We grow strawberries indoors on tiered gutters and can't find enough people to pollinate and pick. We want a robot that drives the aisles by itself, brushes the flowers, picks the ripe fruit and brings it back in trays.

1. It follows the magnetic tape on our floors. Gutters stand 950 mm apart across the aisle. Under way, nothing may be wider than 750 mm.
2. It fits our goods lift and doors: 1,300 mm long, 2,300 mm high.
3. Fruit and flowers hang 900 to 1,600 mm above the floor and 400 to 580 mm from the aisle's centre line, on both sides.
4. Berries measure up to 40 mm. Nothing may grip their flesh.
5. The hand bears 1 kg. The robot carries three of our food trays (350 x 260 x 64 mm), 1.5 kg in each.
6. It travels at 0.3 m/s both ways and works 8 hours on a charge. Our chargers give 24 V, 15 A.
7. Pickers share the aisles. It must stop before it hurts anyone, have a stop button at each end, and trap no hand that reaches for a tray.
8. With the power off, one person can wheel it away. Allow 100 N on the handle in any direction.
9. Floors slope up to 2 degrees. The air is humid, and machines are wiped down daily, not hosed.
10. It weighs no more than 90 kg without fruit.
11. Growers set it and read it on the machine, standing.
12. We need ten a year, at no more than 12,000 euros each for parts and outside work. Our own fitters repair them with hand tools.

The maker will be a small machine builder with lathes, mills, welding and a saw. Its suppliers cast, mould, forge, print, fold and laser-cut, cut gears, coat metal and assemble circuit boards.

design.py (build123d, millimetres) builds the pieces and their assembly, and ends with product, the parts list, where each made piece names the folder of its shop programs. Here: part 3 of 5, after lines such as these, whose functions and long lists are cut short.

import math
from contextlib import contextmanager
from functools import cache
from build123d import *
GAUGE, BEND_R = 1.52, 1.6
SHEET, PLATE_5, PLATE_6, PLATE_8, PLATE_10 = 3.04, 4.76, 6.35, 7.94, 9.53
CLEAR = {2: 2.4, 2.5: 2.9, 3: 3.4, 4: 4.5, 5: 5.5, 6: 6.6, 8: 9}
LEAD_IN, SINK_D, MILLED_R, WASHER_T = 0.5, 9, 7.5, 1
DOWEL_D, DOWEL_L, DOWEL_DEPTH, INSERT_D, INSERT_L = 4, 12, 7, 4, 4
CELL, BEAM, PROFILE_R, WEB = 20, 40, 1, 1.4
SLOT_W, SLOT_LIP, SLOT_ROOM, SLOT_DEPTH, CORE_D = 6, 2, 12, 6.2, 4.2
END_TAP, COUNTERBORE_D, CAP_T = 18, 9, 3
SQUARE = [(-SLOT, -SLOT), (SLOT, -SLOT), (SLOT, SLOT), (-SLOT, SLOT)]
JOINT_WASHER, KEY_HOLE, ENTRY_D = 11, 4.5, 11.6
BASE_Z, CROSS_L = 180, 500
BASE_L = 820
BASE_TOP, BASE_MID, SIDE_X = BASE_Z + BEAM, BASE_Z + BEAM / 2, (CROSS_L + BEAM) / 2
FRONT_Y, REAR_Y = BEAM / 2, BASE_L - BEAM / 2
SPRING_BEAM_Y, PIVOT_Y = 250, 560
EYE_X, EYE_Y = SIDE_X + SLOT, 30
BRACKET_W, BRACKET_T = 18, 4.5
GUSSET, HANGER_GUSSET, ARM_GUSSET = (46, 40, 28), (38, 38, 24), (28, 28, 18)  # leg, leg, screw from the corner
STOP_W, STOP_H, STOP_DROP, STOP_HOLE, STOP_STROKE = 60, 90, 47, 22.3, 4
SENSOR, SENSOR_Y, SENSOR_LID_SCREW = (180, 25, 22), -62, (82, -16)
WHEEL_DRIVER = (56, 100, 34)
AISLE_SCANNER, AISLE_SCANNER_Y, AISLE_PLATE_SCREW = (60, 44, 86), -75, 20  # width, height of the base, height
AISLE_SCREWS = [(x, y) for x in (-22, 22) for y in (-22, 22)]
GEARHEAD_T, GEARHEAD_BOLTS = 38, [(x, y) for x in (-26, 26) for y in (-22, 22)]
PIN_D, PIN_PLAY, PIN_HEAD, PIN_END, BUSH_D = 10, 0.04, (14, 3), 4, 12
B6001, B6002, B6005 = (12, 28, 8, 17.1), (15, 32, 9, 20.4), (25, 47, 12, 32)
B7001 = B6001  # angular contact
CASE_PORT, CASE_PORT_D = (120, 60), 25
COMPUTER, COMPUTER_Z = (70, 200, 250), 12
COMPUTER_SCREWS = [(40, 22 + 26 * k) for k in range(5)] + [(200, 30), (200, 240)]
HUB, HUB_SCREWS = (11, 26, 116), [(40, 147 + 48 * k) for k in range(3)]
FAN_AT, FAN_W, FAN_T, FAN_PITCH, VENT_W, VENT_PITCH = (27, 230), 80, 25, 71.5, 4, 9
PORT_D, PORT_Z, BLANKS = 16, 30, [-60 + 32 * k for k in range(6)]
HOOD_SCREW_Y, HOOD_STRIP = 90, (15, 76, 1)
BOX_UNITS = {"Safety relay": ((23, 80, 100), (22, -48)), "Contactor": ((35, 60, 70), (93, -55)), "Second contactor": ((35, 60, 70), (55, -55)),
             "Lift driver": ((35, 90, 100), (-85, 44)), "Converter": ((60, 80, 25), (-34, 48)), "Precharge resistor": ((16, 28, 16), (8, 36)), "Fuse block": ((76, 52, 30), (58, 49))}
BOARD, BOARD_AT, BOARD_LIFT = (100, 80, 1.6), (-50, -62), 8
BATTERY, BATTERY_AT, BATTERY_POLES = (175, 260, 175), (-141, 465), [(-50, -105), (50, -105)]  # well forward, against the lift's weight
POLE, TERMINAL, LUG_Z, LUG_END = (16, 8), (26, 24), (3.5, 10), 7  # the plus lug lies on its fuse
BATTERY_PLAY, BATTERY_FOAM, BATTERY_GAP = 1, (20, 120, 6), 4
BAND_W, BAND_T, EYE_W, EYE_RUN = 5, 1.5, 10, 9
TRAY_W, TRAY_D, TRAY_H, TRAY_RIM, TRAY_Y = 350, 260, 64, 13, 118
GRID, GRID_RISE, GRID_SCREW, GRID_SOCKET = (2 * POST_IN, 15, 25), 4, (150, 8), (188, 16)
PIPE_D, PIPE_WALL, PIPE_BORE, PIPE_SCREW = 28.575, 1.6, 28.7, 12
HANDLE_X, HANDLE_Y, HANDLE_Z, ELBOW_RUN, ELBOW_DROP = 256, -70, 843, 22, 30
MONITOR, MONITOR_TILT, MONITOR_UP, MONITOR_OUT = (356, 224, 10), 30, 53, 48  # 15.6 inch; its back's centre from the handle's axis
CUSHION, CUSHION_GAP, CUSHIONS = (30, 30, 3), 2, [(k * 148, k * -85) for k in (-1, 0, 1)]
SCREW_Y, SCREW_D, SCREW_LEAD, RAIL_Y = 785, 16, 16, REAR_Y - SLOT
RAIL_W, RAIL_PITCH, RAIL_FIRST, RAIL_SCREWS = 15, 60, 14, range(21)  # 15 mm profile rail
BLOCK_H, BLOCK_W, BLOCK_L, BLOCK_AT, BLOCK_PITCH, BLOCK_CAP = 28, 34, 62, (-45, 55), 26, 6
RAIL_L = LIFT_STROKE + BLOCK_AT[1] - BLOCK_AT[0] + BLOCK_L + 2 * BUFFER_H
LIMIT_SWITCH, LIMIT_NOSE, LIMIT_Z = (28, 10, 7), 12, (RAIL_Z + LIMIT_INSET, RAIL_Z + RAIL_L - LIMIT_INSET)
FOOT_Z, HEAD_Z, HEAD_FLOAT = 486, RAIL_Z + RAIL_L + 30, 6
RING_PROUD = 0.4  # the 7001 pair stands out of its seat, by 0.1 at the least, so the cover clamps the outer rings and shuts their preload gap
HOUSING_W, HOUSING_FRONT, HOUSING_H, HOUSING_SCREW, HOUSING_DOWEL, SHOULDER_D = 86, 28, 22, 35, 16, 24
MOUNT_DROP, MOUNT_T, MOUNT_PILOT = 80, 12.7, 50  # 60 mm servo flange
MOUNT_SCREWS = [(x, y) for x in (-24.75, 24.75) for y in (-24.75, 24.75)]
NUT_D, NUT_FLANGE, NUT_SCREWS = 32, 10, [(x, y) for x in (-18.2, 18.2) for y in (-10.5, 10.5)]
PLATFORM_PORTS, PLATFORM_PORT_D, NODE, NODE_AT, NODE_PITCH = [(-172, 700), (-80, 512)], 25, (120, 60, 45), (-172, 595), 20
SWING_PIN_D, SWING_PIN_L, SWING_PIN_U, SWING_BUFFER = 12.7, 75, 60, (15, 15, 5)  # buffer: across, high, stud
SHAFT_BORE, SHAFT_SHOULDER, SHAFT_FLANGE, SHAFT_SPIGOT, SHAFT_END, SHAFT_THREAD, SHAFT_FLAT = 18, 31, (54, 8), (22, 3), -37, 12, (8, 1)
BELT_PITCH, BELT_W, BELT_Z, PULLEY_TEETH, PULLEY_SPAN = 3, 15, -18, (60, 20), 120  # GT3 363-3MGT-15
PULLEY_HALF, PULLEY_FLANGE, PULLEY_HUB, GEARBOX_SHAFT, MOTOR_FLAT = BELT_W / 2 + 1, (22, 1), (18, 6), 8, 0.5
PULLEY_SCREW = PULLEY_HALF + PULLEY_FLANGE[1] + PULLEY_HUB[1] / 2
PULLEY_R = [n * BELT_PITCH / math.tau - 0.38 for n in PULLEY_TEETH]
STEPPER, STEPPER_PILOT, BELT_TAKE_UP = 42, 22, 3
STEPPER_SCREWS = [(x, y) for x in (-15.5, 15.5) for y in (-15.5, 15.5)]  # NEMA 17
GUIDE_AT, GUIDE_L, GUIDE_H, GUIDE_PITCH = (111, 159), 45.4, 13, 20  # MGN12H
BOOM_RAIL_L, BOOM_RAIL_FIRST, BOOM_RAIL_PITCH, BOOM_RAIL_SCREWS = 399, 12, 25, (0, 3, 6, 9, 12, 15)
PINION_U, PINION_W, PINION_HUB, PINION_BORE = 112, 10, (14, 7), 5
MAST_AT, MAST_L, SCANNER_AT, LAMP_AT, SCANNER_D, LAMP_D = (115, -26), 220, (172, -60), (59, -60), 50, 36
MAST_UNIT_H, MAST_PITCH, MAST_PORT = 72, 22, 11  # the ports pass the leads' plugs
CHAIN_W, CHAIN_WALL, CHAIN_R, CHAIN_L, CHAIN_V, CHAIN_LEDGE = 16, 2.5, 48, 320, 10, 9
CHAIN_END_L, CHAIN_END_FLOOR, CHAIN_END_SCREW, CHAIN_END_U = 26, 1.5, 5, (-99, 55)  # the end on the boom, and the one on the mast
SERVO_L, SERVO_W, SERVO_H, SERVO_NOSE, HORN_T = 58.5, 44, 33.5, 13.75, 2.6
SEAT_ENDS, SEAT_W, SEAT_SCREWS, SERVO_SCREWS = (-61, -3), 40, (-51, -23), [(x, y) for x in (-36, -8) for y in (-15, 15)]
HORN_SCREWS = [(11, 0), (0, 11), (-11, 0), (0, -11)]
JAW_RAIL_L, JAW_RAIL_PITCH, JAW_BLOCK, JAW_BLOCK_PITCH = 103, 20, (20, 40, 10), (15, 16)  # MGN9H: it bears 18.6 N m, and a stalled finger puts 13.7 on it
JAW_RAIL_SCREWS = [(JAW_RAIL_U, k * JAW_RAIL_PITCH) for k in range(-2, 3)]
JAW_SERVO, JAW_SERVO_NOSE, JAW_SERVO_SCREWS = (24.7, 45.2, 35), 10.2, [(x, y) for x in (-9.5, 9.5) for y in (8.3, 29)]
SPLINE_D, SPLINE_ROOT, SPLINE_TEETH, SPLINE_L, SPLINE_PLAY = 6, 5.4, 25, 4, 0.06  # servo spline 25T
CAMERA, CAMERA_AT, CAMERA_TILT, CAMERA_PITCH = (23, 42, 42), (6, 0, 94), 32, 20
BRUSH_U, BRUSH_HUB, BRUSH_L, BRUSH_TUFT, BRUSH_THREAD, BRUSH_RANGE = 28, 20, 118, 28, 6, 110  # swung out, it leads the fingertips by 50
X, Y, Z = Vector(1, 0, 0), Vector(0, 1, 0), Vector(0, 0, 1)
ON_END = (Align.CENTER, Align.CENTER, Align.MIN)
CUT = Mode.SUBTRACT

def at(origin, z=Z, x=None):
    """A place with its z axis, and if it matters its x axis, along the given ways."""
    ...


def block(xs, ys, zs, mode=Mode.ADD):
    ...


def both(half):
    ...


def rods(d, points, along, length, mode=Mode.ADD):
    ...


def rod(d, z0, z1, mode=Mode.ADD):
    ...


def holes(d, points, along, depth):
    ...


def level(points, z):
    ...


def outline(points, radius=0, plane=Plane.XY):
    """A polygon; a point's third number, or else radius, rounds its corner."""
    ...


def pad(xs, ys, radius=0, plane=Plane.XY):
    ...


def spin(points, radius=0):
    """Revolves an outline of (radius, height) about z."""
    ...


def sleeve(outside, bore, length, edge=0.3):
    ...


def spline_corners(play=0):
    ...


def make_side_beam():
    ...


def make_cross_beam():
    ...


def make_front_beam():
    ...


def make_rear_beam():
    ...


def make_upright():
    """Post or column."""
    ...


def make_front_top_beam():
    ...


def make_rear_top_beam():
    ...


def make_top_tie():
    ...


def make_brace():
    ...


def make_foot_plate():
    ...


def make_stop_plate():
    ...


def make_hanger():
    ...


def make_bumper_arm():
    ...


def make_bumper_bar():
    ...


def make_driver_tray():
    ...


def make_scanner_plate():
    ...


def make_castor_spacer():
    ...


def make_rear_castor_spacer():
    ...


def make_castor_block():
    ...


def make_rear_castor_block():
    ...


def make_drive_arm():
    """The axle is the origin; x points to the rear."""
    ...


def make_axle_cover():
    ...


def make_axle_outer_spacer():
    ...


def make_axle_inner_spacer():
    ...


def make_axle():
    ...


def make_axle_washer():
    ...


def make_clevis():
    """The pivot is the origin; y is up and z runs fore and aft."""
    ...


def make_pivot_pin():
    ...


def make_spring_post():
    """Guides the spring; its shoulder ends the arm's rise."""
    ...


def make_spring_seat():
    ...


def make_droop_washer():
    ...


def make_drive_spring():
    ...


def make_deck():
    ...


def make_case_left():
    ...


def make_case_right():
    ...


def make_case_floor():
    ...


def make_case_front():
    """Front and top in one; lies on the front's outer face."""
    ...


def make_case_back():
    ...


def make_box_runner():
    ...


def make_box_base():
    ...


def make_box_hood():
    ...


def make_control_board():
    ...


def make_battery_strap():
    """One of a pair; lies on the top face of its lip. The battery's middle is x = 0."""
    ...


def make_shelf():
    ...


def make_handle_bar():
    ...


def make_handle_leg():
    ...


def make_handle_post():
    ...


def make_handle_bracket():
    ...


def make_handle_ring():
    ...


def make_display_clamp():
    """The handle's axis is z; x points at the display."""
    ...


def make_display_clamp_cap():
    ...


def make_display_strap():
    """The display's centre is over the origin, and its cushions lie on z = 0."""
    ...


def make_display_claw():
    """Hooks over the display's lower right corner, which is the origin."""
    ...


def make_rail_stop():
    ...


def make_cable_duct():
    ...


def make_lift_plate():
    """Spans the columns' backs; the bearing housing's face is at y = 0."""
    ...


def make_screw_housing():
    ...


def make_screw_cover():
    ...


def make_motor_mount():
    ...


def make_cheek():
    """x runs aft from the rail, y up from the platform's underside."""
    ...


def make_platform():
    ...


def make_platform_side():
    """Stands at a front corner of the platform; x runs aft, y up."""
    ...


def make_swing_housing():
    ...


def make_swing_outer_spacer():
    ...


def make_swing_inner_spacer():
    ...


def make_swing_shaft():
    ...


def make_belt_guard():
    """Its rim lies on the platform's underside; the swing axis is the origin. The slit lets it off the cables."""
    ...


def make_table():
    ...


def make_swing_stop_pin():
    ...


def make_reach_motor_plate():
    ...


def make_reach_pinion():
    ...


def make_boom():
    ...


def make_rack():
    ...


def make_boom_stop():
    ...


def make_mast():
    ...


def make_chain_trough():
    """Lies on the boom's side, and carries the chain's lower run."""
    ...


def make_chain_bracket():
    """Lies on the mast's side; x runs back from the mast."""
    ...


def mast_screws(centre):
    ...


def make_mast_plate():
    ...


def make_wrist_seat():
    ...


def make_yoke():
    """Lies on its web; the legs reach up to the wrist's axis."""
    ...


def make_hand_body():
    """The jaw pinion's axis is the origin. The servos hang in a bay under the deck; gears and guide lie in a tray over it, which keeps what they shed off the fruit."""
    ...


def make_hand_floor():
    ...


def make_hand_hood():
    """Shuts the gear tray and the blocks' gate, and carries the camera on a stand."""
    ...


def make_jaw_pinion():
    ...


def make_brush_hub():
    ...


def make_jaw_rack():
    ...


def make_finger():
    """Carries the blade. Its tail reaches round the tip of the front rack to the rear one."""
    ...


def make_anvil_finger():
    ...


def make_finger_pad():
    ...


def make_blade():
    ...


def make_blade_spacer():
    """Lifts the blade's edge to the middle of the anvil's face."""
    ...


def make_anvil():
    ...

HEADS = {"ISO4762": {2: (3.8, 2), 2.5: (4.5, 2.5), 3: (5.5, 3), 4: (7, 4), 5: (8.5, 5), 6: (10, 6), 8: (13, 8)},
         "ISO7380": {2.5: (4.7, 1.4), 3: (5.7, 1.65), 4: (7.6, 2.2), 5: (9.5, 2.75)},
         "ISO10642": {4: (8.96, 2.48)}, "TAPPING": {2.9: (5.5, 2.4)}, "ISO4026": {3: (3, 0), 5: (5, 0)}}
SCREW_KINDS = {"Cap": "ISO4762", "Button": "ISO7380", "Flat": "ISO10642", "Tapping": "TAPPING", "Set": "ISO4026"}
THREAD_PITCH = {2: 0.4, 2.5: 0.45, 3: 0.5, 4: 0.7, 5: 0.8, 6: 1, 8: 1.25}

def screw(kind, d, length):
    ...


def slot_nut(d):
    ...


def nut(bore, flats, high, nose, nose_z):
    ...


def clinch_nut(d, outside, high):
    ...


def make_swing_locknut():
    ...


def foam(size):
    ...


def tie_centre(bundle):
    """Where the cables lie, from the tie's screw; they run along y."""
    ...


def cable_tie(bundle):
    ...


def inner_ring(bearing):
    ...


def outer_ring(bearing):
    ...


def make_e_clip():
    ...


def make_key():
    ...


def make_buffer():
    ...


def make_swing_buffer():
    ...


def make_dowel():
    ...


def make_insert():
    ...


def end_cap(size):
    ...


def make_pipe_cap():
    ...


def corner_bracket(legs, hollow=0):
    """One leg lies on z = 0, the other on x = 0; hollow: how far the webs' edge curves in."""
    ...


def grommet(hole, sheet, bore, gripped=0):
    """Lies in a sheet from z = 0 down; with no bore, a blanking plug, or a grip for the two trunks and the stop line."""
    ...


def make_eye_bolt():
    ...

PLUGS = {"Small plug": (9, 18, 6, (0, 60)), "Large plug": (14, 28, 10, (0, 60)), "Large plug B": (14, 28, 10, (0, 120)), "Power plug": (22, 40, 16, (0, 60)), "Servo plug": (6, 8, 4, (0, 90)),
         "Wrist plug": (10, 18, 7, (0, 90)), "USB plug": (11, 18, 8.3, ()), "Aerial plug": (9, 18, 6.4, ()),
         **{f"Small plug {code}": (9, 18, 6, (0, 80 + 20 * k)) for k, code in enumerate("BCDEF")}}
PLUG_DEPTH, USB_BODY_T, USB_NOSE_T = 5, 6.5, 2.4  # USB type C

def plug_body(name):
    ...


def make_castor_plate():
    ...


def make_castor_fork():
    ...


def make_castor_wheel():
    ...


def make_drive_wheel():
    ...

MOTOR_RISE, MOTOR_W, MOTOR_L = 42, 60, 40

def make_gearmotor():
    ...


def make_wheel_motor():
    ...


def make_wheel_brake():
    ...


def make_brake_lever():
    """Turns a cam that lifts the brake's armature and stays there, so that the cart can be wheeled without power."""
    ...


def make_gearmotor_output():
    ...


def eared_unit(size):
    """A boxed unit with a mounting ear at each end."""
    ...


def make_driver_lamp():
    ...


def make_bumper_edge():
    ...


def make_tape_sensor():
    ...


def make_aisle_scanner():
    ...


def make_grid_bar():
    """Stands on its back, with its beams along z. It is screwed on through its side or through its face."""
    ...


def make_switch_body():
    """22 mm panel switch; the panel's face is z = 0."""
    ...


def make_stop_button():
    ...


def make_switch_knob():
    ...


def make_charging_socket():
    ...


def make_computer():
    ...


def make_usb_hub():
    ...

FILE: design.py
def make_fan():  # frame and rotor are drawn as one
    with BuildPart() as part:
        extrude(pad(both(FAN_W / 2), both(FAN_W / 2), 4), FAN_T)
        rod(FAN_W - 4, 0, FAN_T, CUT)
        rod(30, 2, FAN_T - 2)
        with Locations(*[Rot(0, 0, 72 * k) * Pos(26, 0, FAN_T / 2) * Rot(35, 0, 0) for k in range(5)]):
            Box(26, 20, 1.2)
        holes(4.4, [(x, y, 0) for x in both(FAN_PITCH / 2) for y in both(FAN_PITCH / 2)], Z, FAN_T)
    return part.part


def make_battery():
    with BuildPart() as part:
        extrude(pad(both(BATTERY[0] / 2), both(BATTERY[1] / 2), 8), BATTERY[2])
        chamfer(part.edges().group_by(Axis.Z)[-1], 3)
        rods(POLE[0], level(BATTERY_POLES, BATTERY[2]), Z, POLE[1])
        holes(8, level(BATTERY_POLES, BATTERY[2] + POLE[1]), -Z, 12)
    return part.part


def pole_terminal(lug_z):  # cable lug, bolt and insulating boot are drawn as one
    """Stands on a pole's face, z = 0; the cable leaves toward -y."""
    (d, high), skirt, r = TERMINAL, 0.5 - POLE[1], POLE[0] / 2 + 1
    with BuildPart() as part:
        spin([(0, -10), (4, -10), (4, 0), (r, 0), (r, skirt), (d / 2, skirt), (d / 2, high - POLE[1], 2), (0, high - POLE[1])])
        holes(7.2, [(0, -LUG_END, lug_z)], -Y, d)
    return part.part


def make_tray():
    wall, lip, taper = 1.5, 5, 5
    ring = lambda inset, z, r: pad(both(TRAY_W / 2 - inset), both(TRAY_D / 2 - inset), r, Plane.XY.offset(z))
    with BuildPart() as part:
        loft([ring(TRAY_RIM + taper, 0, 12), ring(TRAY_RIM, TRAY_H, 12)])
        extrude(ring(0, TRAY_H - lip, 20), lip)
        loft([ring(TRAY_RIM + taper + wall, wall, 12 - wall), ring(TRAY_RIM + wall, TRAY_H, 12 - wall)], mode=CUT)
        extrude(ring(wall, TRAY_H - lip, 20 - wall) - ring(TRAY_RIM - 1, TRAY_H - lip, 13), lip - wall, mode=CUT)
    return part.part


def make_elbow():
    outside, plug = PIPE_D + 1.4, PIPE_D - 2 * PIPE_WALL - 0.4
    with BuildPart() as part:
        rods(outside, [(-outside / 2, 0, 0)], X, outside / 2 + ELBOW_RUN)
        fillet(part.edges().filter_by(GeomType.CIRCLE).sort_by(Axis.X)[0], 8)
        rods(outside - 1, [(0, 0, -1)], -Z, ELBOW_DROP - 1)
        rods(plug, [(ELBOW_RUN, 0, 0)], X, 2 * PIPE_SCREW)
        rods(plug, [(0, 0, -ELBOW_DROP)], -Z, 2 * PIPE_SCREW)
        holes(4, [(ELBOW_RUN + PIPE_SCREW, -outside, 0), (0, -outside, -ELBOW_DROP - PIPE_SCREW)], Y, 2 * outside)
    return part.part


SCREEN = (both(160), (-82, 100))


def make_monitor():
    with BuildPart() as part:
        extrude(pad(both(MONITOR[0] / 2), both(MONITOR[1] / 2), 5), MONITOR[2])
        chamfer(part.edges().group_by(Axis.Z)[-1], 1)
        block(*SCREEN, (MONITOR[2] - 2.5, MONITOR[2]), CUT)
    return part.part


def make_screen():
    with BuildPart() as part:
        block(*SCREEN, (MONITOR[2] - 2.5, MONITOR[2] - 1))
    return part.part


def make_aerial():
    with BuildPart() as part:
        extrude(pad(both(10), both(48), 3), 9)
        holes(CLEAR[5], [(0, -38, 0)], Z, 9)
        block(both(10), (-48, -28), (5, 9), CUT)
    return part.part


def make_limit_switch():
    """Its screw is the origin; it senses toward -x."""
    long, wide, high = LIMIT_SWITCH
    with BuildPart() as part:
        extrude(pad((-LIMIT_NOSE, long - LIMIT_NOSE), both(wide / 2), 1), high)
        rod(CLEAR[4], 0, high, CUT)
    return part.part

def rail_section(wide, high, groove, play=0):
    """Stands on x = 0."""
    b, top, dent = wide / 2 + play, high + play, min(1.5, wide / 8)
    side = [(-play, b), (groove - dent, b), (groove, b - dent), (groove + dent, b), (top, b)]
    return outline(side + [(x, -y) for x, y in side[::-1]])


def rail(wide, high, groove, length, first, pitch, d, sink):
    points = [(high, 0, first + pitch * k) for k in range(int((length - first) // pitch) + 1)]
    with BuildPart() as part:
        extrude(rail_section(wide, high, groove), length)
        holes(CLEAR[d], points, -X, high)
        holes(HEADS["ISO4762"][d][0] + 0.5, points, -X, sink)
    return part.part


def block_holes(high, across, along):
    return [(high, y, z) for y in both(across / 2) for z in both(along / 2)]


def rail_block(rail_size, wide, high, skirt, length, pitches, d, depth):
    with BuildPart() as part:
        block((skirt, high), both(wide / 2), both(length / 2 - BLOCK_CAP))
        block((skirt, high - 0.5), both(wide / 2 - 0.5), both(length / 2))
        extrude(rail_section(*rail_size, 0.03), length, both=True, mode=CUT)
        holes(d, block_holes(high, *pitches), -X, depth + 1)
    return part.part


LIFT_RAIL, LIFT_RAIL_SINK, BOOM_RAIL, BOOM_RAIL_SINK = (RAIL_W, RAIL_W, 10.5), 5.3, (12, 8, 5.5), 4.5
JAW_RAIL, JAW_RAIL_SINK = (9, 6.5, 4.5), 3.5
JOURNAL, SCREW_THREAD, SCREW_STUB = 2 * B7001[2], 14, (10, 18)
SCREW_L = HEAD_Z + HEAD_FLOAT - FOOT_Z - RING_PROUD


def make_ball_screw():
    r, end, top = B7001[0] / 2, JOURNAL + SCREW_THREAD, SCREW_L + B6001[2] + SCREW_THREAD
    with BuildPart() as part:
        spin([(0, -end - SCREW_STUB[1]), (SCREW_STUB[0] / 2, -end - SCREW_STUB[1]), (SCREW_STUB[0] / 2, -end), (r, -end), (r, 0), (SCREW_D / 2, 0),
              (SCREW_D / 2, SCREW_L), (r, SCREW_L), (r, top), (0, top)])
    return part.part


def make_ball_nut():
    with BuildPart() as part:
        rod(53, 0, NUT_FLANGE)
        block(both(30), both(17), (0, NUT_FLANGE), Mode.INTERSECT)
        rod(NUT_D, -35, 0)
        rod(SCREW_D + 0.06, -35, NUT_FLANGE, CUT)
        holes(CLEAR[4], level(NUT_SCREWS, 0), Z, NUT_FLANGE)
    return part.part


SERVO_FLANGE, SERVO_SHAFT = 8, (14, 30)


def make_lift_motor():
    with BuildPart() as part:
        extrude(pad(both(30), both(30), 3), -135)
        holes(13, level(MOUNT_SCREWS, -SERVO_FLANGE), -Z, 135)
        rod(MOUNT_PILOT - 0.03, 0, 3)
        holes(CLEAR[5], level(MOUNT_SCREWS, 0), -Z, SERVO_FLANGE)
        rod(SERVO_SHAFT[0] + 0.06, -60, 3, CUT)
    return part.part


def motor_shaft(d, inside, length, flat=0):
    with BuildPart() as part:
        rod(d, -inside, length)
        if flat:
            block((d / 2 - flat, d), both(d), (2.5, length), CUT)
    return part.part


def make_coupling():
    with BuildPart() as part:
        rod(30, 0, 34)
        rod(SERVO_SHAFT[0], 0, 17, CUT)
        rod(SCREW_STUB[0], 17, 34, CUT)
        for z in (12, 20):
            revolve(pad((13, 15), (z, z + 2), plane=Plane.XZ), Axis.Z, mode=CUT)
    return part.part


def stepper(length, shaft, tapped_depth):
    with BuildPart() as part:
        extrude(pad(both(STEPPER / 2), both(STEPPER / 2), 4), -length)
        rod(STEPPER_PILOT, 0, 2)
        rod(shaft + 0.06, -30, 2, CUT)
        holes(3, level(STEPPER_SCREWS, 0), -Z, tapped_depth)
    return part.part


def pulley_teeth(index):
    """The belt's middle is z = 0."""
    with BuildSketch() as sketch:
        Circle(PULLEY_R[index])
        with PolarLocations(PULLEY_R[index] - 0.3, PULLEY_TEETH[index]):
            Circle(0.95, mode=CUT)
    extrude(sketch.sketch, PULLEY_HALF, both=True)


def make_large_pulley():
    """It has no flanges, so the belt slides on from below."""
    with BuildPart() as part:
        pulley_teeth(0)
        rod(SHAFT_SHOULDER, PULLEY_HALF, -BELT_Z)
        rod(B6005[0] + 0.02, -PULLEY_HALF, -BELT_Z, CUT)
        holes(5, [(0, 0, 0)], X, PULLEY_R[0] + 1)
    return part.part


def make_small_pulley():
    """Its D bore carries the torque; the set screw, in the hub, only keeps it on."""
    (rim, thick), (hub, long), bore = PULLEY_FLANGE, PULLEY_HUB, GEARBOX_SHAFT + 0.02
    ends = -PULLEY_HALF - thick, PULLEY_HALF + thick + long
    with BuildPart() as part:
        pulley_teeth(1)
        rods(rim, [(0, 0, ends[0]), (0, 0, PULLEY_HALF)], Z, thick)
        rod(hub, PULLEY_HALF, ends[1])
        rod(bore, *ends, CUT)
        block((bore / 2 - MOTOR_FLAT, bore / 2 + 1), both(bore / 2), ends)
        holes(3, [(0, 0, PULLEY_SCREW)], X, hub)
    return part.part


def make_belt():  # its teeth are left off
    def loop(extra):
        a, b = PULLEY_R[0] + extra, PULLEY_R[1] + extra
        sin = (a - b) / PULLEY_SPAN
        big, small = (a * math.sqrt(1 - sin ** 2), a * sin), (b * math.sqrt(1 - sin ** 2), PULLEY_SPAN + b * sin)
        with BuildSketch() as sketch:
            with BuildLine():
                Line(big, small)
                ThreePointArc(small, (0, PULLEY_SPAN + b), (-small[0], small[1]))
                Line((-small[0], small[1]), (-big[0], big[1]))
                ThreePointArc((-big[0], big[1]), (0, -a), big)
            make_face()
        return sketch.sketch

    with BuildPart() as part:
        extrude(loop(1.2), BELT_W / 2, both=True)
        extrude(loop(0.02), BELT_W / 2, both=True, mode=CUT)
    return part.part


def mast_unit(d, edge):
    high = MAST_UNIT_H
    spin([(0, 0), (d / 2, 0), (d / 2, high - 22), (d / 2 - 1, high - 22), (d / 2 - 1, high - 20), (d / 2, high - 20), (d / 2, high, edge), (0, high)])
    holes(3, level(mast_screws((0, 0)), 0), Z, 7)


def make_scanner():
    with BuildPart() as part:
        mast_unit(SCANNER_D, 5)
        with Locations((0, 0, MAST_UNIT_H - 12)):  # the slots in its cap
            with PolarLocations(SCANNER_D / 2, 3, 80):
                Box(6, 7, 10, mode=CUT)
    return part.part


def make_signal_lamp():
    with BuildPart() as part:
        mast_unit(LAMP_D, 14)
        rods(LAMP_D / 2, [(0, 0, MAST_UNIT_H - 11)], -Y, LAMP_D / 2 + 2)  # its lens
    return part.part


def make_chain_end():
    """The chain leaves toward -x, under the crossbar."""
    half, inside, points = CHAIN_END_L / 2, both(CHAIN_W / 2 - CHAIN_WALL), [(u, 0) for u in both(CHAIN_END_SCREW)]
    with BuildPart() as part:
        Box(CHAIN_END_L, CHAIN_W, CHAIN_W, align=ON_END)
        block(both(half), inside, (CHAIN_WALL, CHAIN_W - CHAIN_WALL), CUT)
        block((4 - half, half), inside, (CHAIN_WALL, CHAIN_W), CUT)
        holes(CLEAR[3], level(points, 0), Z, CHAIN_WALL)
        holes(6.5, level(points, CHAIN_END_FLOOR), Z, CHAIN_WALL)
    return part.part


def make_wrist_servo():
    with BuildPart() as part:
        extrude(pad((SERVO_NOSE - SERVO_L, SERVO_NOSE), both(SERVO_H / 2), 3, Plane.XZ), SERVO_W / 2, both=True)
        holes(10.06, [(0, -SERVO_W / 2, 0)], Y, SERVO_W)
        holes(2.5, level(SERVO_SCREWS, -SERVO_H / 2), Z, 4.5)
    return part.part


def make_wrist_horn():
    with BuildPart() as part:
        rods(10, [(0, -SERVO_W / 2 - 1, 0)], Y, SERVO_W + 2)
        for s in (-1, 1):
            rods(27, [(0, s * (SERVO_W / 2 + 0.05), 0)], Y * s, HORN_T - 0.05)
            holes(2.5, [(x, s * (SERVO_W / 2 + HORN_T), z) for x, z in HORN_SCREWS], Y * -s, HORN_T)
    return part.part


def make_jaw_servo():
    with BuildPart() as part:
        extrude(pad(both(JAW_SERVO[0] / 2), (-JAW_SERVO_NOSE, JAW_SERVO[1] - JAW_SERVO_NOSE), 2), JAW_SERVO[2])
        rod(9.06, 0, 15, CUT)
        holes(2, level(JAW_SERVO_SCREWS, 0), Z, 5)
    return part.part


def make_jaw_spline():
    with BuildPart() as part:
        extrude(outline(spline_corners(SPLINE_PLAY)), SPLINE_L)
        rod(9, SPLINE_L, SPLINE_L + 15.5)
        rod(3, 0, 6, CUT)
    return part.part


def make_camera():
    with BuildPart() as part:
        extrude(pad(both(CAMERA[1] / 2), both(CAMERA[2] / 2), 8, Plane.YZ), CAMERA[0])
        holes(10, [(CAMERA[0], y, 0) for y in both(9)], -X, 1)
        holes(3, [(0, y, 0) for y in both(CAMERA_PITCH / 2)], X, 5)
    return part.part


def make_brush():  # the tuft's fibres are drawn as seven locks
    ferrule = BRUSH_L - BRUSH_TUFT
    with BuildPart() as part:
        spin([(0, -BRUSH_THREAD), (2, -BRUSH_THREAD), (2, 0), (3.5, 0), (3.5, 8), (1.5, 10), (1.5, ferrule - 13), (4.5, ferrule - 10), (4.5, ferrule), (0, ferrule)])
        with Locations(Pos(0, 0, ferrule - 1), *[Rot(0, 0, 60 * k) * Pos(2.8, 0, ferrule - 1) * Rot(0, 10, 0) for k in range(6)]):
            Cone(1.2, 3, BRUSH_TUFT + 1, align=ON_END)
    return part.part


# Keyed sockets: plug, place on the unit, way out
SMALL, LARGE, SIGNAL, POWER, SERVO_PLUG, WRIST_PLUG, USB, COAX, CODE_B, HYBRID, CODE_D, CODE_E, CODE_F = PLUGS
SOCKETS = {"Wheel motor": [(kind, (MOTOR_W / 2, y, MOTOR_L / 2), X) for kind, y in zip((LARGE, SIGNAL), both(13))],
           "Wheel driver": [(kind, (x, WHEEL_DRIVER[1] / 2, 14), Y) for kind, x in zip((SIGNAL, LARGE), both(14))],
           "Tape sensor": [(SMALL, (30, SENSOR[1] / 2, -SENSOR[2] / 2), Y)],
           "Aisle scanner": [(SIGNAL, (0, AISLE_SCANNER[0] / 2, AISLE_SCANNER[1] / 2), Y)],
           **{f"Grid {name}": [(SMALL, (s * GRID_SOCKET[0], -GRID[1] / 2, GRID_SOCKET[1]), -Y)] for s, name in ((-1, "sender"), (1, "receiver"))},
           "Computer": [(kind, (COMPUTER[0], 75 + 15 * k, CASE_PORT[1]), X) for k, kind in enumerate((LARGE, CODE_B, USB, COAX, USB, CODE_F, SIGNAL))],
           "Monitor": [(USB, (-MONITOR[0] / 2, y, MONITOR[2] / 2), -X) for y in (-64, -76)],
           "Lift motor": [(POWER, (0, -30, -70), -Y), (SIGNAL, (0, -30, -115), -Y)],
           "Arm node": [*[(kind, (x, NODE[1] / 2, 30), Y) for kind, x in zip((LARGE, SIGNAL), both(14))], (HYBRID, (NODE[0] / 2, 10, 30), X),
                        *[(kind, (NODE_PITCH * (k - 2.5), -NODE[1] / 2, 30), -Y) for k, kind in enumerate((HYBRID, WRIST_PLUG, USB, CODE_D, CODE_E, CODE_F))],
                        (SMALL, (2 * NODE_PITCH, NODE[1] / 2, 30), Y)],
           "Swing motor": [(HYBRID, (-STEPPER / 2, 0, -40), -X)],
           "Reach motor": [(HYBRID, (0, STEPPER / 2, -55), Y)],
           "Wrist servo": [(WRIST_PLUG, (SERVO_NOSE - SERVO_L, -16, 8), -X)],
           "Depth camera": [(USB, (CAMERA[0] / 2, -CAMERA[1] / 2, 0), -Y)],
           "Jaw servo": [(SERVO_PLUG, (0, JAW_SERVO[1] - JAW_SERVO_NOSE, 29), Y), (SERVO_PLUG, (JAW_SERVO[0] / 2, 12, 24), X)],
           "Brush servo": [(SERVO_PLUG, (-6, -2, JAW_SERVO[2]), Z)]}

# ---------------------------------------------------------------- the pieces

PROFILE, ALLOY, SHEET_ALLOY, STAINLESS = "aluminium 6063-T6", "aluminium 6061-T6", "aluminium 5052-H32", "stainless steel 303"
BLACK, BRIGHT, DARK = "black anodised", "aluminium", "blackened steel"
makers, pieces = {}, {}


def made(name, maker, material, finish, folder=None, **more):
    makers[name], pieces[name] = maker, {"folder": folder or name.lower().replace(" ", "_"), "material": material, "finish": finish, **more}


def bought(name, maker, what, finish=None, grams=None, threads=None, **more):
    words = {"finish": finish, "grams": grams, "threads": threads}
    makers[name], pieces[name] = maker, {"bought": what, **{k: v for k, v in words.items() if v}, **more}


def tapped(d, points, along, depth, pitch=None, male=False):
    return [{"male": male, "d": d, "pitch": pitch or THREAD_PITCH[d], "from": list(p), "to": list(Vector(*p) + along * depth)} for p in points]


for name, maker in {"Side beam": make_side_beam, "Cross beam": make_cross_beam, "Front beam": make_front_beam, "Rear beam": make_rear_beam, "Upright": make_upright,
                    "Front top beam": make_front_top_beam, "Rear top beam": make_rear_top_beam, "Top tie": make_top_tie, "Hanger": make_hanger, "Bumper arm": make_bumper_arm,
                    "Bumper bar": make_bumper_bar, "Castor spacer": make_castor_spacer, "Rear castor spacer": make_rear_castor_spacer, "Mast": make_mast,
                    "Cable duct": make_cable_duct}.items():
    made(name, maker, PROFILE, BLACK)
for name, maker in {"Brace": make_brace, "Boom": make_boom, "Handle bar": make_handle_bar, "Handle leg": make_handle_leg, "Handle post": make_handle_post}.items():
    made(name, maker, PROFILE, BRIGHT)
for name, maker in {"Foot plate": make_foot_plate, "Castor block": make_castor_block, "Drive arm": make_drive_arm, "Axle cover": make_axle_cover, "Clevis": make_clevis,
                    "Axle outer spacer": make_axle_outer_spacer, "Handle bracket": make_handle_bracket, "Handle ring": make_handle_ring, "Rail stop": make_rail_stop,
                    "Lift plate": make_lift_plate, "Motor mount": make_motor_mount, "Cheek": make_cheek, "Platform": make_platform, "Swing housing": make_swing_housing,
                    "Swing outer spacer": make_swing_outer_spacer, "Swing inner spacer": make_swing_inner_spacer, "Table": make_table, "Reach motor plate": make_reach_motor_plate,
                    "Boom stop": make_boom_stop, "Mast plate": make_mast_plate, "Wrist seat": make_wrist_seat, "Finger": make_finger, "Anvil finger": make_anvil_finger,
                    "Brush hub": make_brush_hub, "Rear castor block": make_rear_castor_block, "Spring post": make_spring_post, "Spring seat": make_spring_seat,
                    "Swing stop pin": make_swing_stop_pin, "Scanner plate": make_scanner_plate, "Platform side": make_platform_side}.items():
    made(name, maker, ALLOY, BRIGHT)
for name, maker in {"Box runner": make_box_runner, "Display clamp": make_display_clamp, "Display clamp cap": make_display_clamp_cap, "Display strap": make_display_strap,
                    "Screw housing": make_screw_housing, "Screw cover": make_screw_cover}.items():
    made(name, maker, ALLOY, BLACK)
for name, maker in {"Deck": make_deck, "Driver tray": make_driver_tray, "Case left": make_case_left, "Case right": make_case_right, "Case floor": make_case_floor,
                    "Case front": make_case_front, "Case back": make_case_back, "Battery strap": make_battery_strap}.items():
    made(name, maker, SHEET_ALLOY, "#141117 paint")
for name, maker in {"Axle": make_axle, "Axle inner spacer": make_axle_inner_spacer, "Pivot pin": make_pivot_pin, "Rack": make_rack, "Jaw rack": make_jaw_rack}.items():
    made(name, maker, STAINLESS, "stainless steel")
for name, maker in {"Display claw": make_display_claw, "Belt guard": make_belt_guard}.items():
    made(name, maker, "PA12", "#d5d3d6 plastic")
for name, maker in {"Hand body": make_hand_body, "Hand hood": make_hand_hood}.items():
    made(name, maker, "PA12", "#55505a plastic")
made("Swing shaft", make_swing_shaft, STAINLESS, "stainless steel", threads=tapped(B6005[0], [(0, 0, SHAFT_END)], Z, SHAFT_THREAD, 1.5, True))
made("Stop plate", make_stop_plate, SHEET_ALLOY, "#e0a81c paint")
made("Reset plate", make_stop_plate, SHEET_ALLOY, "#141117 paint", "stop_plate")
made("Hand floor", make_hand_floor, SHEET_ALLOY, BLACK)
for name, maker in {"Shelf": make_shelf, "Chain trough": make_chain_trough, "Chain bracket": make_chain_bracket}.items():
    made(name, maker, SHEET_ALLOY, BRIGHT)
made("Box base", make_box_base, SHEET_ALLOY, "#bdb7ba paint")
made("Box hood", make_box_hood, SHEET_ALLOY, "#3a3339 paint")
made("Control board", make_control_board, "FR4", "green plastic")
made("Drive spring", make_drive_spring, "stainless steel 304", "stainless steel")
made("Axle washer", make_axle_washer, "stainless steel 304", "stainless steel")
made("Droop washer", make_droop_washer, "stainless steel 304", "stainless steel")
made("Yoke", make_yoke, "stainless steel 304", "stainless steel")
made("Reach pinion", make_reach_pinion, "brass C360", "brass")
made("Jaw pinion", make_jaw_pinion, "phosphor bronze", "bronze")  # free of lead
made("Blade", make_blade, "stainless steel 420", "stainless steel")
made("Blade spacer", make_blade_spacer, "stainless steel 304", "stainless steel")
made("Anvil", make_anvil, "acetal (POM)", "white plastic")
made("Finger pad", make_finger_pad, "silicone", "white plastic")  # food grade, 30 Shore A, bonded with silicone adhesive

for d in (3, 4, 5):
    bought(f"Slot nut M{d}", lambda d=d: slot_nut(d), f"T-slot nut M{d} with sprung ball, for 6 mm slot", "stainless steel", 2.5, tapped(d, [(0, 0, -0.8)], -Z, 4.4))
for label, bearing in {"6001": B6001, "6002": B6002, "6005": B6005}.items():
    what = "ball bearing {}-2RS, {} x {} x {}, sealed and greased for life".format(label, *bearing[:3])
    bought(f"Bearing {label} inner", lambda b=bearing: inner_ring(b), what, "steel")
    bought(f"Bearing {label} outer", lambda b=bearing: outer_ring(b), what, "steel")
for name, ring, grams in (("inner", inner_ring, 7), ("outer", outer_ring, 14)):
    bought(f"Bearing 7001 {name}", lambda ring=ring: ring(B7001), "angular contact ball bearing 7001, 12 x 28 x 8, sealed, matched for pairs", "steel", grams)
for d, size in {3: (6.3, 1.5), 4: (7.9, 2), 5: (8.7, 2)}.items():
    bought(f"Clinch nut M{d}", lambda d=d, size=size: clinch_nut(d, *size), f"CLINCH M{d}")
bought("Wave spring", lambda: sleeve(B6001[1] - 0.4, SHOULDER_D - 2, HEAD_FLOAT, 0), "multi-turn wave spring for a 28 mm bore, 14.5 free, 50 N at 6 mm", "stainless steel", 4)
bought("Washer M3", lambda: sleeve(9, 3.2, WASHER_T, 0), "thick washer DIN 7349 M3", "stainless steel", 0.4)
bought("Joint washer", lambda: sleeve(JOINT_WASHER, 5.3, WASHER_T, 0), "hardened end-fastener washer 5.3 x 11 x 1, for 6 mm slot", DARK, 0.6)
bought("Lock nut M4", lambda: nut(4, 7, 3.2, 6.2, (3.2, 5)), "ISO10511 M4")
bought("Insert", make_insert, "INSERT M3x4")
bought("E clip", make_e_clip, "DIN6799 8")
bought("Key", make_key, "parallel key DIN 6885 A 5 x 5 x 20", "steel", 4)
bought("Standoff", lambda: sleeve(4.2, 3, BOARD_LIFT, 0), "STANDOFF M3x8")
bought("Buffer", make_buffer, "FOOT 10x3")
bought("Swing buffer", make_swing_buffer, "rubber buffer 15 x 15 with stud M5 x 5", "black rubber", 5, tapped(5, [(0, 0, 0)], -Z, SWING_BUFFER[2], male=True))
bought("Dowel", make_dowel, "ISO2338 4x12")
bought("Pivot bush", lambda: sleeve(BUSH_D, PIN_D + 0.02, 25, 0.3), "plain bush 10 x 12 x 25", "bronze", 8, material="bronze")
for name, what, grams in [*[(name, f"M8, 4 A, code {code}", 3) for name, code in zip((SMALL, CODE_B, CODE_D, CODE_E, CODE_F), "ABDEF")],
                          (HYBRID, "M8, 2 poles of 4 A and 4 for bus and stop, code C", 3), (LARGE, "M12, 5 poles, 16 A", 10), (SIGNAL, "M12, 8 poles, screened", 10),
                          (POWER, "M17, 4 poles, 30 A", 40), (SERVO_PLUG, "3 poles, 3 A", 0.5), (WRIST_PLUG, "push-pull, 4 poles, 7 A", 4),
                          (USB, "USB-C, 3 A, for USB 3 and DisplayPort video", 3), (COAX, "RP-SMA, coaxial, 50 ohm", 4)]:
    bought(name, lambda name=name: plug_body(name), f"keyed cable plug {what}", "black plastic", grams)
bought("End cap 40", lambda: end_cap(BEAM), "end cap for 40 x 40 profile", "#2c272d plastic", 5, material="TPE")
bought("End cap 20", lambda: end_cap(CELL), "end cap for 20 x 20 profile", "#2c272d plastic", 1.3, material="TPE")
bought("Pipe cap", make_pipe_cap, "end plug for 28.6 mm pipe", "#b9b4b8 plastic", 3, material="TPE")
bought("Post gusset", lambda: corner_bracket(GUSSET, 6), "cast corner bracket 46 x 40", BRIGHT, 26)
bought("Hanger gusset", lambda: corner_bracket(HANGER_GUSSET), "cast corner bracket 38 x 38", BRIGHT, 24)
bought("Arm gusset", lambda: corner_bracket(ARM_GUSSET), "cast corner bracket 28 x 28", "#4a454b paint", 15)
bought("Eye bolt", make_eye_bolt, "lashing eye bolt M5", "stainless steel", 18, tapped(5, [(0, 0, 0)], -Z, 5.5, male=True))
bought("Blanking plug", lambda: grommet(PORT_D, GAUGE, 0), "rubber blanking grommet 16", "#b3adb0 plastic", 1, material="rubber")
bought("Grommet 16", lambda: grommet(PORT_D, GAUGE, 12.5), "rubber grommet 16", "black rubber", 1, material="rubber")
bought("Grommet 25", lambda: grommet(CASE_PORT_D, GAUGE, 21), "rubber grommet 25 for 1.5 mm sheet", "black rubber", 2, material="rubber")
bought("Platform grommet", lambda: grommet(PLATFORM_PORT_D, PLATE_6, 22), "rubber grommet 25 for 6 mm plate", "black rubber", 3, material="rubber")
bought("Trunk grommet", lambda: grommet(PLATFORM_PORT_D, PLATE_6, 0, 9), "split strain-relief grommet 25 for two 9 mm cables and one of 5 mm", "black rubber", 4, material="rubber")
bought("Battery foam", lambda: foam(BATTERY_FOAM), "self-adhesive foam strip 20 x 6, 120 long", "black rubber", 2, material="foam")
bought("Hood strip", lambda: foam(HOOD_STRIP), "self-adhesive rubber chafe strip 15 x 76 x 1", "#1c181d plastic", 1.4, material="rubber")
bought("Cushion", lambda: foam(CUSHION), "self-adhesive foam pad 30 x 30 x 3", "black rubber", 0.4, material="foam")
CASTOR, GEARMOTOR = "swivel castor 100 mm, 120 kg, plate 90 x 80", "brushless motor 24 V 50 W with 50:1 hollow-shaft gearhead, encoder and brake with hand release"
bought("Castor plate", make_castor_plate, CASTOR, "zinc steel", 250)
bought("Castor fork", make_castor_fork, CASTOR, "zinc steel", 280)
bought("Castor wheel", make_castor_wheel, CASTOR, "#4a4547 plastic", 170)
bought("Drive wheel", make_drive_wheel, "polyurethane drive wheel 125 x 36, keyed bore 15", "#d8d2cf plastic", 480)
bought("Gearmotor", make_gearmotor, GEARMOTOR, BRIGHT, 950, tapped(5, level(GEARHEAD_BOLTS, 0), -Z, 14))
bought("Wheel motor", make_wheel_motor, GEARMOTOR, BRIGHT, 500)
bought("Wheel brake", make_wheel_brake, GEARMOTOR, BLACK, 300)
bought("Brake lever", make_brake_lever, GEARMOTOR, BLACK, 40)
bought("Gearmotor output", make_gearmotor_output, GEARMOTOR, "steel", 100)
WHEEL_DRIVE = "brushless motor driver 24 V 6 A with brake output, wired two-channel quick stop, RS-485"
bought("Wheel driver", lambda: eared_unit(WHEEL_DRIVER), WHEEL_DRIVE, "#2c272d plastic", 130)
bought("Driver lamp", make_driver_lamp, WHEEL_DRIVE, "#3fe04a plastic")
bought("Bumper edge", make_bumper_edge, "self-adhesive rubber safety edge 26 x 26 x 505, normally closed", "#454046 plastic", 200, material="rubber EPDM")
bought("Tape sensor", make_tape_sensor, "magnetic tape guide sensor 24 V 1 W", "#a79cae paint", 150)
bought("Aisle scanner", make_aisle_scanner, "safety laser scanner 24 V 4 W, 270 degrees, 70 ms, two safe outputs", "#2c272d plastic", 250, tapped(3, level(AISLE_SCREWS, 0), Z, 7))
for name in ("sender", "receiver"):
    bought(f"Grid {name}", make_grid_bar, f"safety light grid {name} 390 x 15 x 25, 24 V 1.5 W, resolution 30 mm, 10 ms", "#2c272d plastic", 130)
STOP, ISOLATOR = "emergency stop switch 22 mm, 2 NC, 24 V 3 A", "rotary battery isolator 22 mm, 24 V 40 A"
BARREL = tapped(22, [(0, 0, 0)], -Z, 16, 1, True)
bought("Stop switch", make_switch_body, STOP, "black plastic", 35, BARREL)
bought("Stop button", make_stop_button, STOP, "#d8283c plastic", 15)
bought("Isolator", make_switch_body, ISOLATOR, "black plastic", 45, BARREL)
bought("Isolator knob", make_switch_knob, ISOLATOR, "#d8283c plastic", 8)
RESET = "selector switch 22 mm, three positions with return to the middle, 24 V 3 A"
bought("Reset switch", make_switch_body, RESET, "black plastic", 35, BARREL)
bought("Reset knob", make_switch_knob, RESET, "#2050b0 plastic", 8)
bought("Limit switch", make_limit_switch, "flat inductive proximity sensor 24 V 0.3 W, range 4 mm, normally closed", "black plastic", 6)
bought("Charging socket", make_charging_socket, "keyed charging socket 22 mm, 30 V 15 A, with a break contact", "black plastic", 25, BARREL)
bought("Ring nut", lambda: nut(22, 27, 6, 0, None), "ring nut M22 x 1", "black plastic", 3, tapped(22, [(0, 0, 0)], Z, 6, 1))
bought("Computer", make_computer, "vision computer with graphics processor and Wi-Fi, 12 V 60 W", "#55565c paint", 2000, tapped(4, [(0, y, z) for y, z in COMPUTER_SCREWS + HUB_SCREWS], X, 10))
bought("USB hub", make_usb_hub, "USB hub 5 V, 4 ports", BRIGHT, 60)
bought("Fan", make_fan, "fan 80 x 25, 12 V 2 W", "black plastic", 70, material="PBT-GF30")
CONTACTOR = "contactor 24 V 40 A with mirror contact"
for name, what, finish, grams in [("Safety relay", "configurable safety relay 24 V 2 W, two channels, two instant outputs and a delayed one, monitored reset and muting", "#e0c020 plastic", 170),
                                  ("Contactor", CONTACTOR, "#8d8d90 plastic", 220), ("Second contactor", CONTACTOR, "#8d8d90 plastic", 220),
                                  ("Precharge resistor", "aluminium-clad resistor 47 ohm", BRIGHT, 15),
                                  ("Lift driver", "servo driver 24 V 30 A peak with brake output, limit inputs, wired two-channel quick stop, RS-485", "#2c272d plastic", 350),
                                  ("Converter", "DC converter 24 V to 12 V 100 W", BRIGHT, 180),
                                  ("Fuse block", "blade fuse block 32 V with cover, seven separate fuses and a minus bar", "black plastic", 120)]:
    bought(name, lambda name=name: eared_unit(BOX_UNITS[name][0]), what, finish, grams)
bought("Arm node", lambda: eared_unit(NODE), "distribution box 24 V with 12 V converters for 100 W, USB hub, RS-485 and TTL servo adapters, two force-guided stop relays", BRIGHT, 300)
bought("Battery", make_battery, "LiFePO4 battery 24 V 40 Ah with protection board and thermistor", "#26242a plastic", 9000, tapped(8, level(BATTERY_POLES, BATTERY[2] + POLE[1]), -Z, 12))
bought("Minus terminal", lambda: pole_terminal(LUG_Z[0]), "battery terminal M8 with insulating boot", "black plastic", 25, tapped(8, [(0, 0, 0)], -Z, 10, male=True))
bought("Terminal fuse", lambda: pole_terminal(LUG_Z[1]), "battery terminal M8 with fuse 30 A 58 V and insulating boot", "#b8231c plastic", 45, tapped(8, [(0, 0, 0)], -Z, 10, male=True))
bought("Tray", make_tray, "food tray 350 x 260 x 64", "#e6cf9f plastic", 200, material="PP")
bought("Elbow", make_elbow, "cast elbow connector for 28.6 mm pipe", BRIGHT, 70, tapped(4, [(ELBOW_RUN + PIPE_SCREW, -12.5, 0), (0, -12.5, -ELBOW_DROP - PIPE_SCREW)], Y, 25))
DISPLAY = "15.6 inch touch monitor 12 V 10 W"
bought("Monitor", make_monitor, DISPLAY, "#2a252a plastic", 550)
bought("Screen", make_screen, DISPLAY, "#3f6475 plastic", 200)
bought("Aerial", make_aerial, "flat Wi-Fi aerial", "black plastic", 25)
bought("Lift rail", lambda: rail(*LIFT_RAIL, RAIL_L, RAIL_FIRST, RAIL_PITCH, 4, LIFT_RAIL_SINK), f"linear guide rail HGR15 x {RAIL_L:g}", "steel", 1780)
bought("Lift block", lambda: rail_block(LIFT_RAIL, BLOCK_W, BLOCK_H, 4.3, BLOCK_L, (BLOCK_PITCH, BLOCK_PITCH), 4, 5), "linear guide block HGH15CA", "steel", 180,
       tapped(4, block_holes(BLOCK_H, BLOCK_PITCH, BLOCK_PITCH), -X, 5))

bought("Boom rail", lambda: rail(*BOOM_RAIL, BOOM_RAIL_L, BOOM_RAIL_FIRST, BOOM_RAIL_PITCH, 3, BOOM_RAIL_SINK), f"linear guide rail MGN12 x {BOOM_RAIL_L}", "stainless steel", 259)
bought("Boom block", lambda: rail_block(BOOM_RAIL, 27, GUIDE_H, 3, GUIDE_L, (GUIDE_PITCH, GUIDE_PITCH), 3, 3.5), "linear guide block MGN12H, food grease H1", "stainless steel", 54,
       tapped(3, block_holes(GUIDE_H, GUIDE_PITCH, GUIDE_PITCH), -X, 3.5))
bought("Jaw rail", lambda: rail(*JAW_RAIL, JAW_RAIL_L, JAW_RAIL_L / 2 + JAW_RAIL_SCREWS[0][1], JAW_RAIL_PITCH, 3, JAW_RAIL_SINK), f"linear guide rail MGN9 x {JAW_RAIL_L}", "stainless steel", 39)
bought("Jaw block", lambda: rail_block(JAW_RAIL, JAW_BLOCK[0], JAW_BLOCK[2], 2, JAW_BLOCK[1], JAW_BLOCK_PITCH, 3, 3), "linear guide block MGN9H, preloaded, food grease H1", "stainless steel", 26,
       tapped(3, block_holes(JAW_BLOCK[2], *JAW_BLOCK_PITCH), -X, 3))
BALL_SCREW = "ball screw 16 x 16 with flanged nut, ends machined"
bought("Ball screw", make_ball_screw, BALL_SCREW, "steel", 1845,
       tapped(12, [(0, 0, -JOURNAL)], -Z, SCREW_THREAD, 1, True) + tapped(12, [(0, 0, SCREW_L + B6001[2])], Z, SCREW_THREAD, 1, True))
bought("Ball nut", make_ball_nut, BALL_SCREW, "steel", 260)
bought("Screw locknut", lambda: nut(12, 19, 7, 17, (7, SCREW_THREAD)), "bearing locknut M12 x 1 with locking screw", DARK, 16, tapped(12, [(0, 0, 0)], Z, SCREW_THREAD, 1))
bought("Swing locknut", make_swing_locknut, "locknut KMK5 with locking insert, M25 x 1.5", DARK, 34, tapped(25, [(0, 0, 0)], Z, 9, 1.5))
bought("Coupling", make_coupling, "clamp coupling 30 x 34, bores 10 and 14", BRIGHT, 50)
LIFT_MOTOR = "servo motor 24 V 200 W 0.64 N m, batteryless multi-turn absolute encoder and brake"
SWING_MOTOR = "closed-loop stepper 42 mm 24 V 2 A with driver, wired quick stop, batteryless multi-turn absolute encoder and 5:1 planetary gearbox"
REACH_MOTOR = "closed-loop stepper 42 mm 24 V 2 A 0.45 N m with driver, wired quick stop and batteryless multi-turn absolute encoder"
WRIST_SERVO, JAW_SERVO_NAME = "bus servo XM540 12 V 4.4 A, RS-485, 270:1, with idler", "bus servo STS3215 12 V 2.7 A, TTL, 345:1"
bought("Lift motor", make_lift_motor, LIFT_MOTOR, BLACK, 1290)
bought("Lift motor shaft", lambda: motor_shaft(SERVO_SHAFT[0], 60, SERVO_SHAFT[1]), LIFT_MOTOR, "steel", 110)
bought("Swing motor", lambda: stepper(84, GEARBOX_SHAFT, 7), SWING_MOTOR, BLACK, 580, tapped(3, level(STEPPER_SCREWS, 0), -Z, 7))
bought("Swing motor shaft", lambda: motor_shaft(GEARBOX_SHAFT, 30, 24, MOTOR_FLAT), SWING_MOTOR, "steel", 20)
bought("Reach motor", lambda: stepper(68, PINION_BORE, 4.5), REACH_MOTOR, BLACK, 430, tapped(3, level(STEPPER_SCREWS, 0), -Z, 4.5))
bought("Reach motor shaft", lambda: motor_shaft(PINION_BORE, 30, 24, MOTOR_FLAT), REACH_MOTOR, "steel", 8)
bought("Large pulley", make_large_pulley, "timing pulley 3MGT for 15 mm, 60 teeth, bore 25", BRIGHT, 95, tapped(5, [(B6005[0] / 2, 0, 0)], X, 15))
bought("Small pulley", make_small_pulley, "steel timing pulley 3MGT for 15 mm, 20 teeth, flanges and hub, D bore 8", "steel", 38,
       tapped(3, [(GEARBOX_SHAFT / 2 - MOTOR_FLAT, 0, PULLEY_SCREW)], X, 5.5))
bought("Belt", make_belt, "timing belt GT3 363-3MGT-15", "black rubber", 15, material="rubber")
bought("Scanner", make_scanner, "laser row scanner 12 V 2 W", "#8a8488 paint", 130, tapped(3, level(mast_screws((0, 0)), 0), Z, 7))
bought("Signal lamp", make_signal_lamp, "signal lamp 24 V 1 W", "#2c272d plastic", 45, tapped(3, level(mast_screws((0, 0)), 0), Z, 7))
bought("Chain end", make_chain_end, "end link of a cable chain 11 x 11 inside, R48, 16 links of 20", "black plastic", 4, material="PA6")
bought("Wrist servo", make_wrist_servo, WRIST_SERVO, "#26242a plastic", 150, tapped(2.5, level(SERVO_SCREWS, -SERVO_H / 2), Z, 4.5))
bought("Wrist horn", make_wrist_horn, WRIST_SERVO, BRIGHT, 15, [t for s in (-1, 1) for t in tapped(2.5, [(x, s * (SERVO_W / 2 + HORN_T), z) for x, z in HORN_SCREWS], Y * -s, HORN_T)])
for name in ("Jaw", "Brush"):
    bought(f"{name} servo", make_jaw_servo, JAW_SERVO_NAME, "#26242a plastic", 50, tapped(2, level(JAW_SERVO_SCREWS, 0), Z, 5))
    bought(f"{name} spline", make_jaw_spline, JAW_SERVO_NAME, "steel", 5, tapped(3, [(0, 0, 0)], Z, 6))
bought("Depth camera", make_camera, "depth camera 42 x 42 x 23, USB 5 V 2 W", BRIGHT, 60, tapped(3, [(0, y, 0) for y in both(CAMERA_PITCH / 2)], X, 5))
bought("Brush", make_brush, "pollination brush, tuft of soft fibres on a stem with M4 thread", "#f2ecdc plastic", 6, tapped(4, [(0, 0, 0)], -Z, BRUSH_THREAD, male=True))


# ---------------------------------------------------------------- where each copy goes, in the order of assembly

places, bodies, joins, named = {}, {"frame": []}, [], {}
order = []
benches = [order]
WORLD = Location()


def copy(name, place, body="frame"):
    places.setdefault(name, []).append(place)
    label = f"{name}-{len(places[name])}"
    bodies.setdefault(body, []).append(label)
    return label


def put(labels, way=None, travel=30, **more):
    benches[-1].append({"put": labels, **({"from": list(way), "travel": travel} if way is not None else {}), **more})


def fit(name, place, way=None, travel=30, body="frame", join=None, **more):
    """One copy, put in from way; join: (copy, kind)."""
    label = copy(name, place, body)
    put([label], way, travel, **more)
    if join:
        joins.append([label, *join])
    return label


def unit(parts, way=None, travel=30):
    """The parts of one bought unit: (name, place, body)."""
    labels = [copy(*p) for p in parts]
    put(labels, way, travel)
    return labels


@contextmanager
def group(name, way=None, travel=50, **more):
    """What is built aside on the bench and then put in as one."""
    benches.append([])
    yield
    steps = benches.pop()
    benches[-1].append({"group": name, "steps": steps})
    put([f"@{name}"], way, travel, **more)


def way_of(place, way=Z):
    return (place * Pos(way)).position - place.position


def slotted(name, place, length, way=None, travel=50, body="frame", end=1):
    """A profile, and then its slot nuts, slid in from one end."""
    label, nuts = fit(name, place, way, travel, body), []
    put(nuts, way_of(place) * end, length)
    return {"copy": label, "nuts": nuts, "along": way_of(place), "body": body}


def add_nut(host, face, out, d):
    host["nuts"].append(copy(f"Slot nut M{d}", at(face, out, host["along"]), host["body"]))


def screws(size, frame, points, out, body="frame", slot=None, grip=0, black=False, then=None):
    """size: "Cap M5x12". points: where the heads bear; slot: the profile whose nuts they go into, grip below the heads."""
    kind, thread = size.split()
    d, length = (float(v) for v in thread.lstrip("M").split("x"))
    name = f"{'Black ' + kind.lower() if black else kind} screw {thread}"
    bought(name, lambda: screw(SCREW_KINDS[kind], d, length), f"{SCREW_KINDS[kind]} {thread}", DARK if black else "stainless steel")
    spots = [frame * at(p, out) for p in points]
    labels, way = [copy(name, spot, body) for spot in spots], way_of(spots[0])
    put(labels, path=[list(way * (length + 2)), *then]) if then else put(labels, way, length + 2)
    for spot in spots if slot else ():
        add_nut(slot, spot.position - way * grip, way, int(d))
    return labels


def clinch(d, sheet, frame, points, out, body="frame"):
    """Clinch nuts; points lie on the face that their bodies bear on."""
    labels = [copy(f"Clinch nut M{d}", frame * at(p, out), body) for p in points]
    put(labels, way_of(frame, out), 4)
    joins.extend([label, sheet, "press"] for label in labels)


def washered(size, frame, points, out, body):
    """M3 screws on thick washers; points lie on the work."""
    put([copy("Washer M3", frame * at(p, out), body) for p in points], way_of(frame, out), 5)
    screws(size, frame, [Vector(*p) + out * WASHER_T for p in points], out, body)


def end_fasteners(frame, points, out):
    """Started in a profile's end, where the points lie, and left a quarter turn loose until their heads are slid into place."""
    lips = [Vector(*p) + out * SLOT_LIP for p in points]
    put([copy("Joint washer", frame * at(p, out)) for p in lips], way_of(frame, out), 5)
    screws("Button M5x16", frame, [p + out * WASHER_T for p in lips], out, black=True)


def tie(key, bundle, place, host=None, body="frame"):
    """A cable tie, screwed to a profile's slot or to the deck; named[key] keeps its body and the middle of its loop."""
    bought(f"Cable tie {bundle}", lambda: cable_tie(bundle), f"cable tie with M4 screw eye, shut on {bundle} mm", "black plastic", 1, material="PA6")
    fit(f"Cable tie {bundle}", place, way_of(place), 10, body)
    screws("Button M4x6" if host else "Button M4x8", place, [(0, 0, BAND_T)], Z, body, host, BAND_T, black=True)
    named[key] = body, (place * Pos(*tie_centre(bundle))).position


def bearing(label, place, way, outer_body, inner_body, seat, travel):
    """seat: the copy that grips the outer ring; None where that ring floats."""
    outer, inner = unit([(f"Bearing {label} outer", place, outer_body), (f"Bearing {label} inner", place, inner_body)], way, travel)
    if seat:
        joins.append([outer, seat, "press"])
    return inner


def dowels(frame, points, out, seat, body="frame"):
    """Each reaches half its length into the copy that grips it; points lie on the joint's face."""
    labels = [copy("Dowel", frame * at(p, out) * Pos(0, 0, -DOWEL_L / 2), body) for p in points]
    put(labels, way_of(frame, out), DOWEL_L + 5)
    joins.extend([label, seat, "press"] for label in labels)


def cap(size, place, host):
    fit(f"End cap {size}", place, way_of(place), 6, join=(host["copy"], "press"))


def gusset(name, legs, place, under, beside, black=False):
    fit(name, place, way_of(place, (X + Z).normalized()), 30)
    screws("Cap M5x10", place, [(legs[2], 0, BRACKET_T)], Z, slot=under, grip=BRACKET_T, black=black)
    screws("Cap M5x10", place, [(BRACKET_T, 0, legs[2])], X, slot=beside, grip=BRACKET_T, black=black)


def plug_in(key, label, body="frame", then=None):
    """Plugs into all sockets of a unit; named[key] keeps each plug's body, tail and way out. then: the further way out of a bay."""
    name, count = label.rsplit("-", 1)
    for kind, point, out in SOCKETS[name]:
        place = places[name][int(count) - 1] * at(point, out)
        way = {"path": [list(way_of(place) * (PLUG_DEPTH + 1)), then]} if then else {"way": way_of(place), "travel": PLUG_DEPTH + 2}
        fit(kind, place, body=body, join=(label, "press"), **way)
        named.setdefault(key, []).append((body, (place * Pos(0, 0, PLUGS[kind][1])).position, way_of(place)))


def stop_station(name, place, host, plate="Stop plate", switch="Stop switch", handle="Stop button"):
    """A plate with its switch; place: the profile's face, midway between the four screws."""
    button = place * Pos(0, -STOP_DROP, SHEET)
    out = way_of(place)
    with group(name, out, 60):
        fit(plate, place)
        named[name] = unit([(switch, button, "frame"), (handle, button, name)], out, 45) + [button]
        fit("Ring nut", button * at((0, 0, -SHEET), -Z), -out, 40)
    screws("Button M5x8", place, level(SQUARE, SHEET), Z, slot=host, grip=SHEET, black=True)


def build_base():
    side = lambda s: at((s * SIDE_X, CAP_T, BASE_MID), Y, Z * s)
    beams = {"left": slotted("Side beam", side(-1), BASE_L)}
    for name, y, way in (("Cross beam", SPRING_BEAM_Y, -Y), ("Front beam", FRONT_Y, -Y), ("Cross beam", PIVOT_Y, Y), ("Rear beam", REAR_Y, Y)):
        place = at((-CROSS_L / 2, y, BASE_MID), X, Y)
        with group(f"beam {len(beams)}", way, BASE_L / 2):
            beams[y] = slotted(name, place, CROSS_L)
            end_fasteners(place, level(SQUARE, 0), -Z)
            end_fasteners(place, level(SQUARE, CROSS_L), Z)
    beams["right"] = slotted("Side beam", side(1), BASE_L, Y, BASE_L + BEAM)
    for s, host in ((-1, beams["left"]), (1, beams["right"])):
        for y, out in ((CAP_T, -Y), (BASE_L - CAP_T, Y)):
            cap(BEAM, at((s * SIDE_X, y, BASE_MID), out, X), host)
        for y in (EYE_Y, BASE_L - EYE_Y):
            fit("Eye bolt", at((s * EYE_X, y, BASE_TOP), Z, Vector(s, 2, 0)), Z, 8)
            add_nut(host, (s * EYE_X, y, BASE_TOP), Z, 5)
    return beams
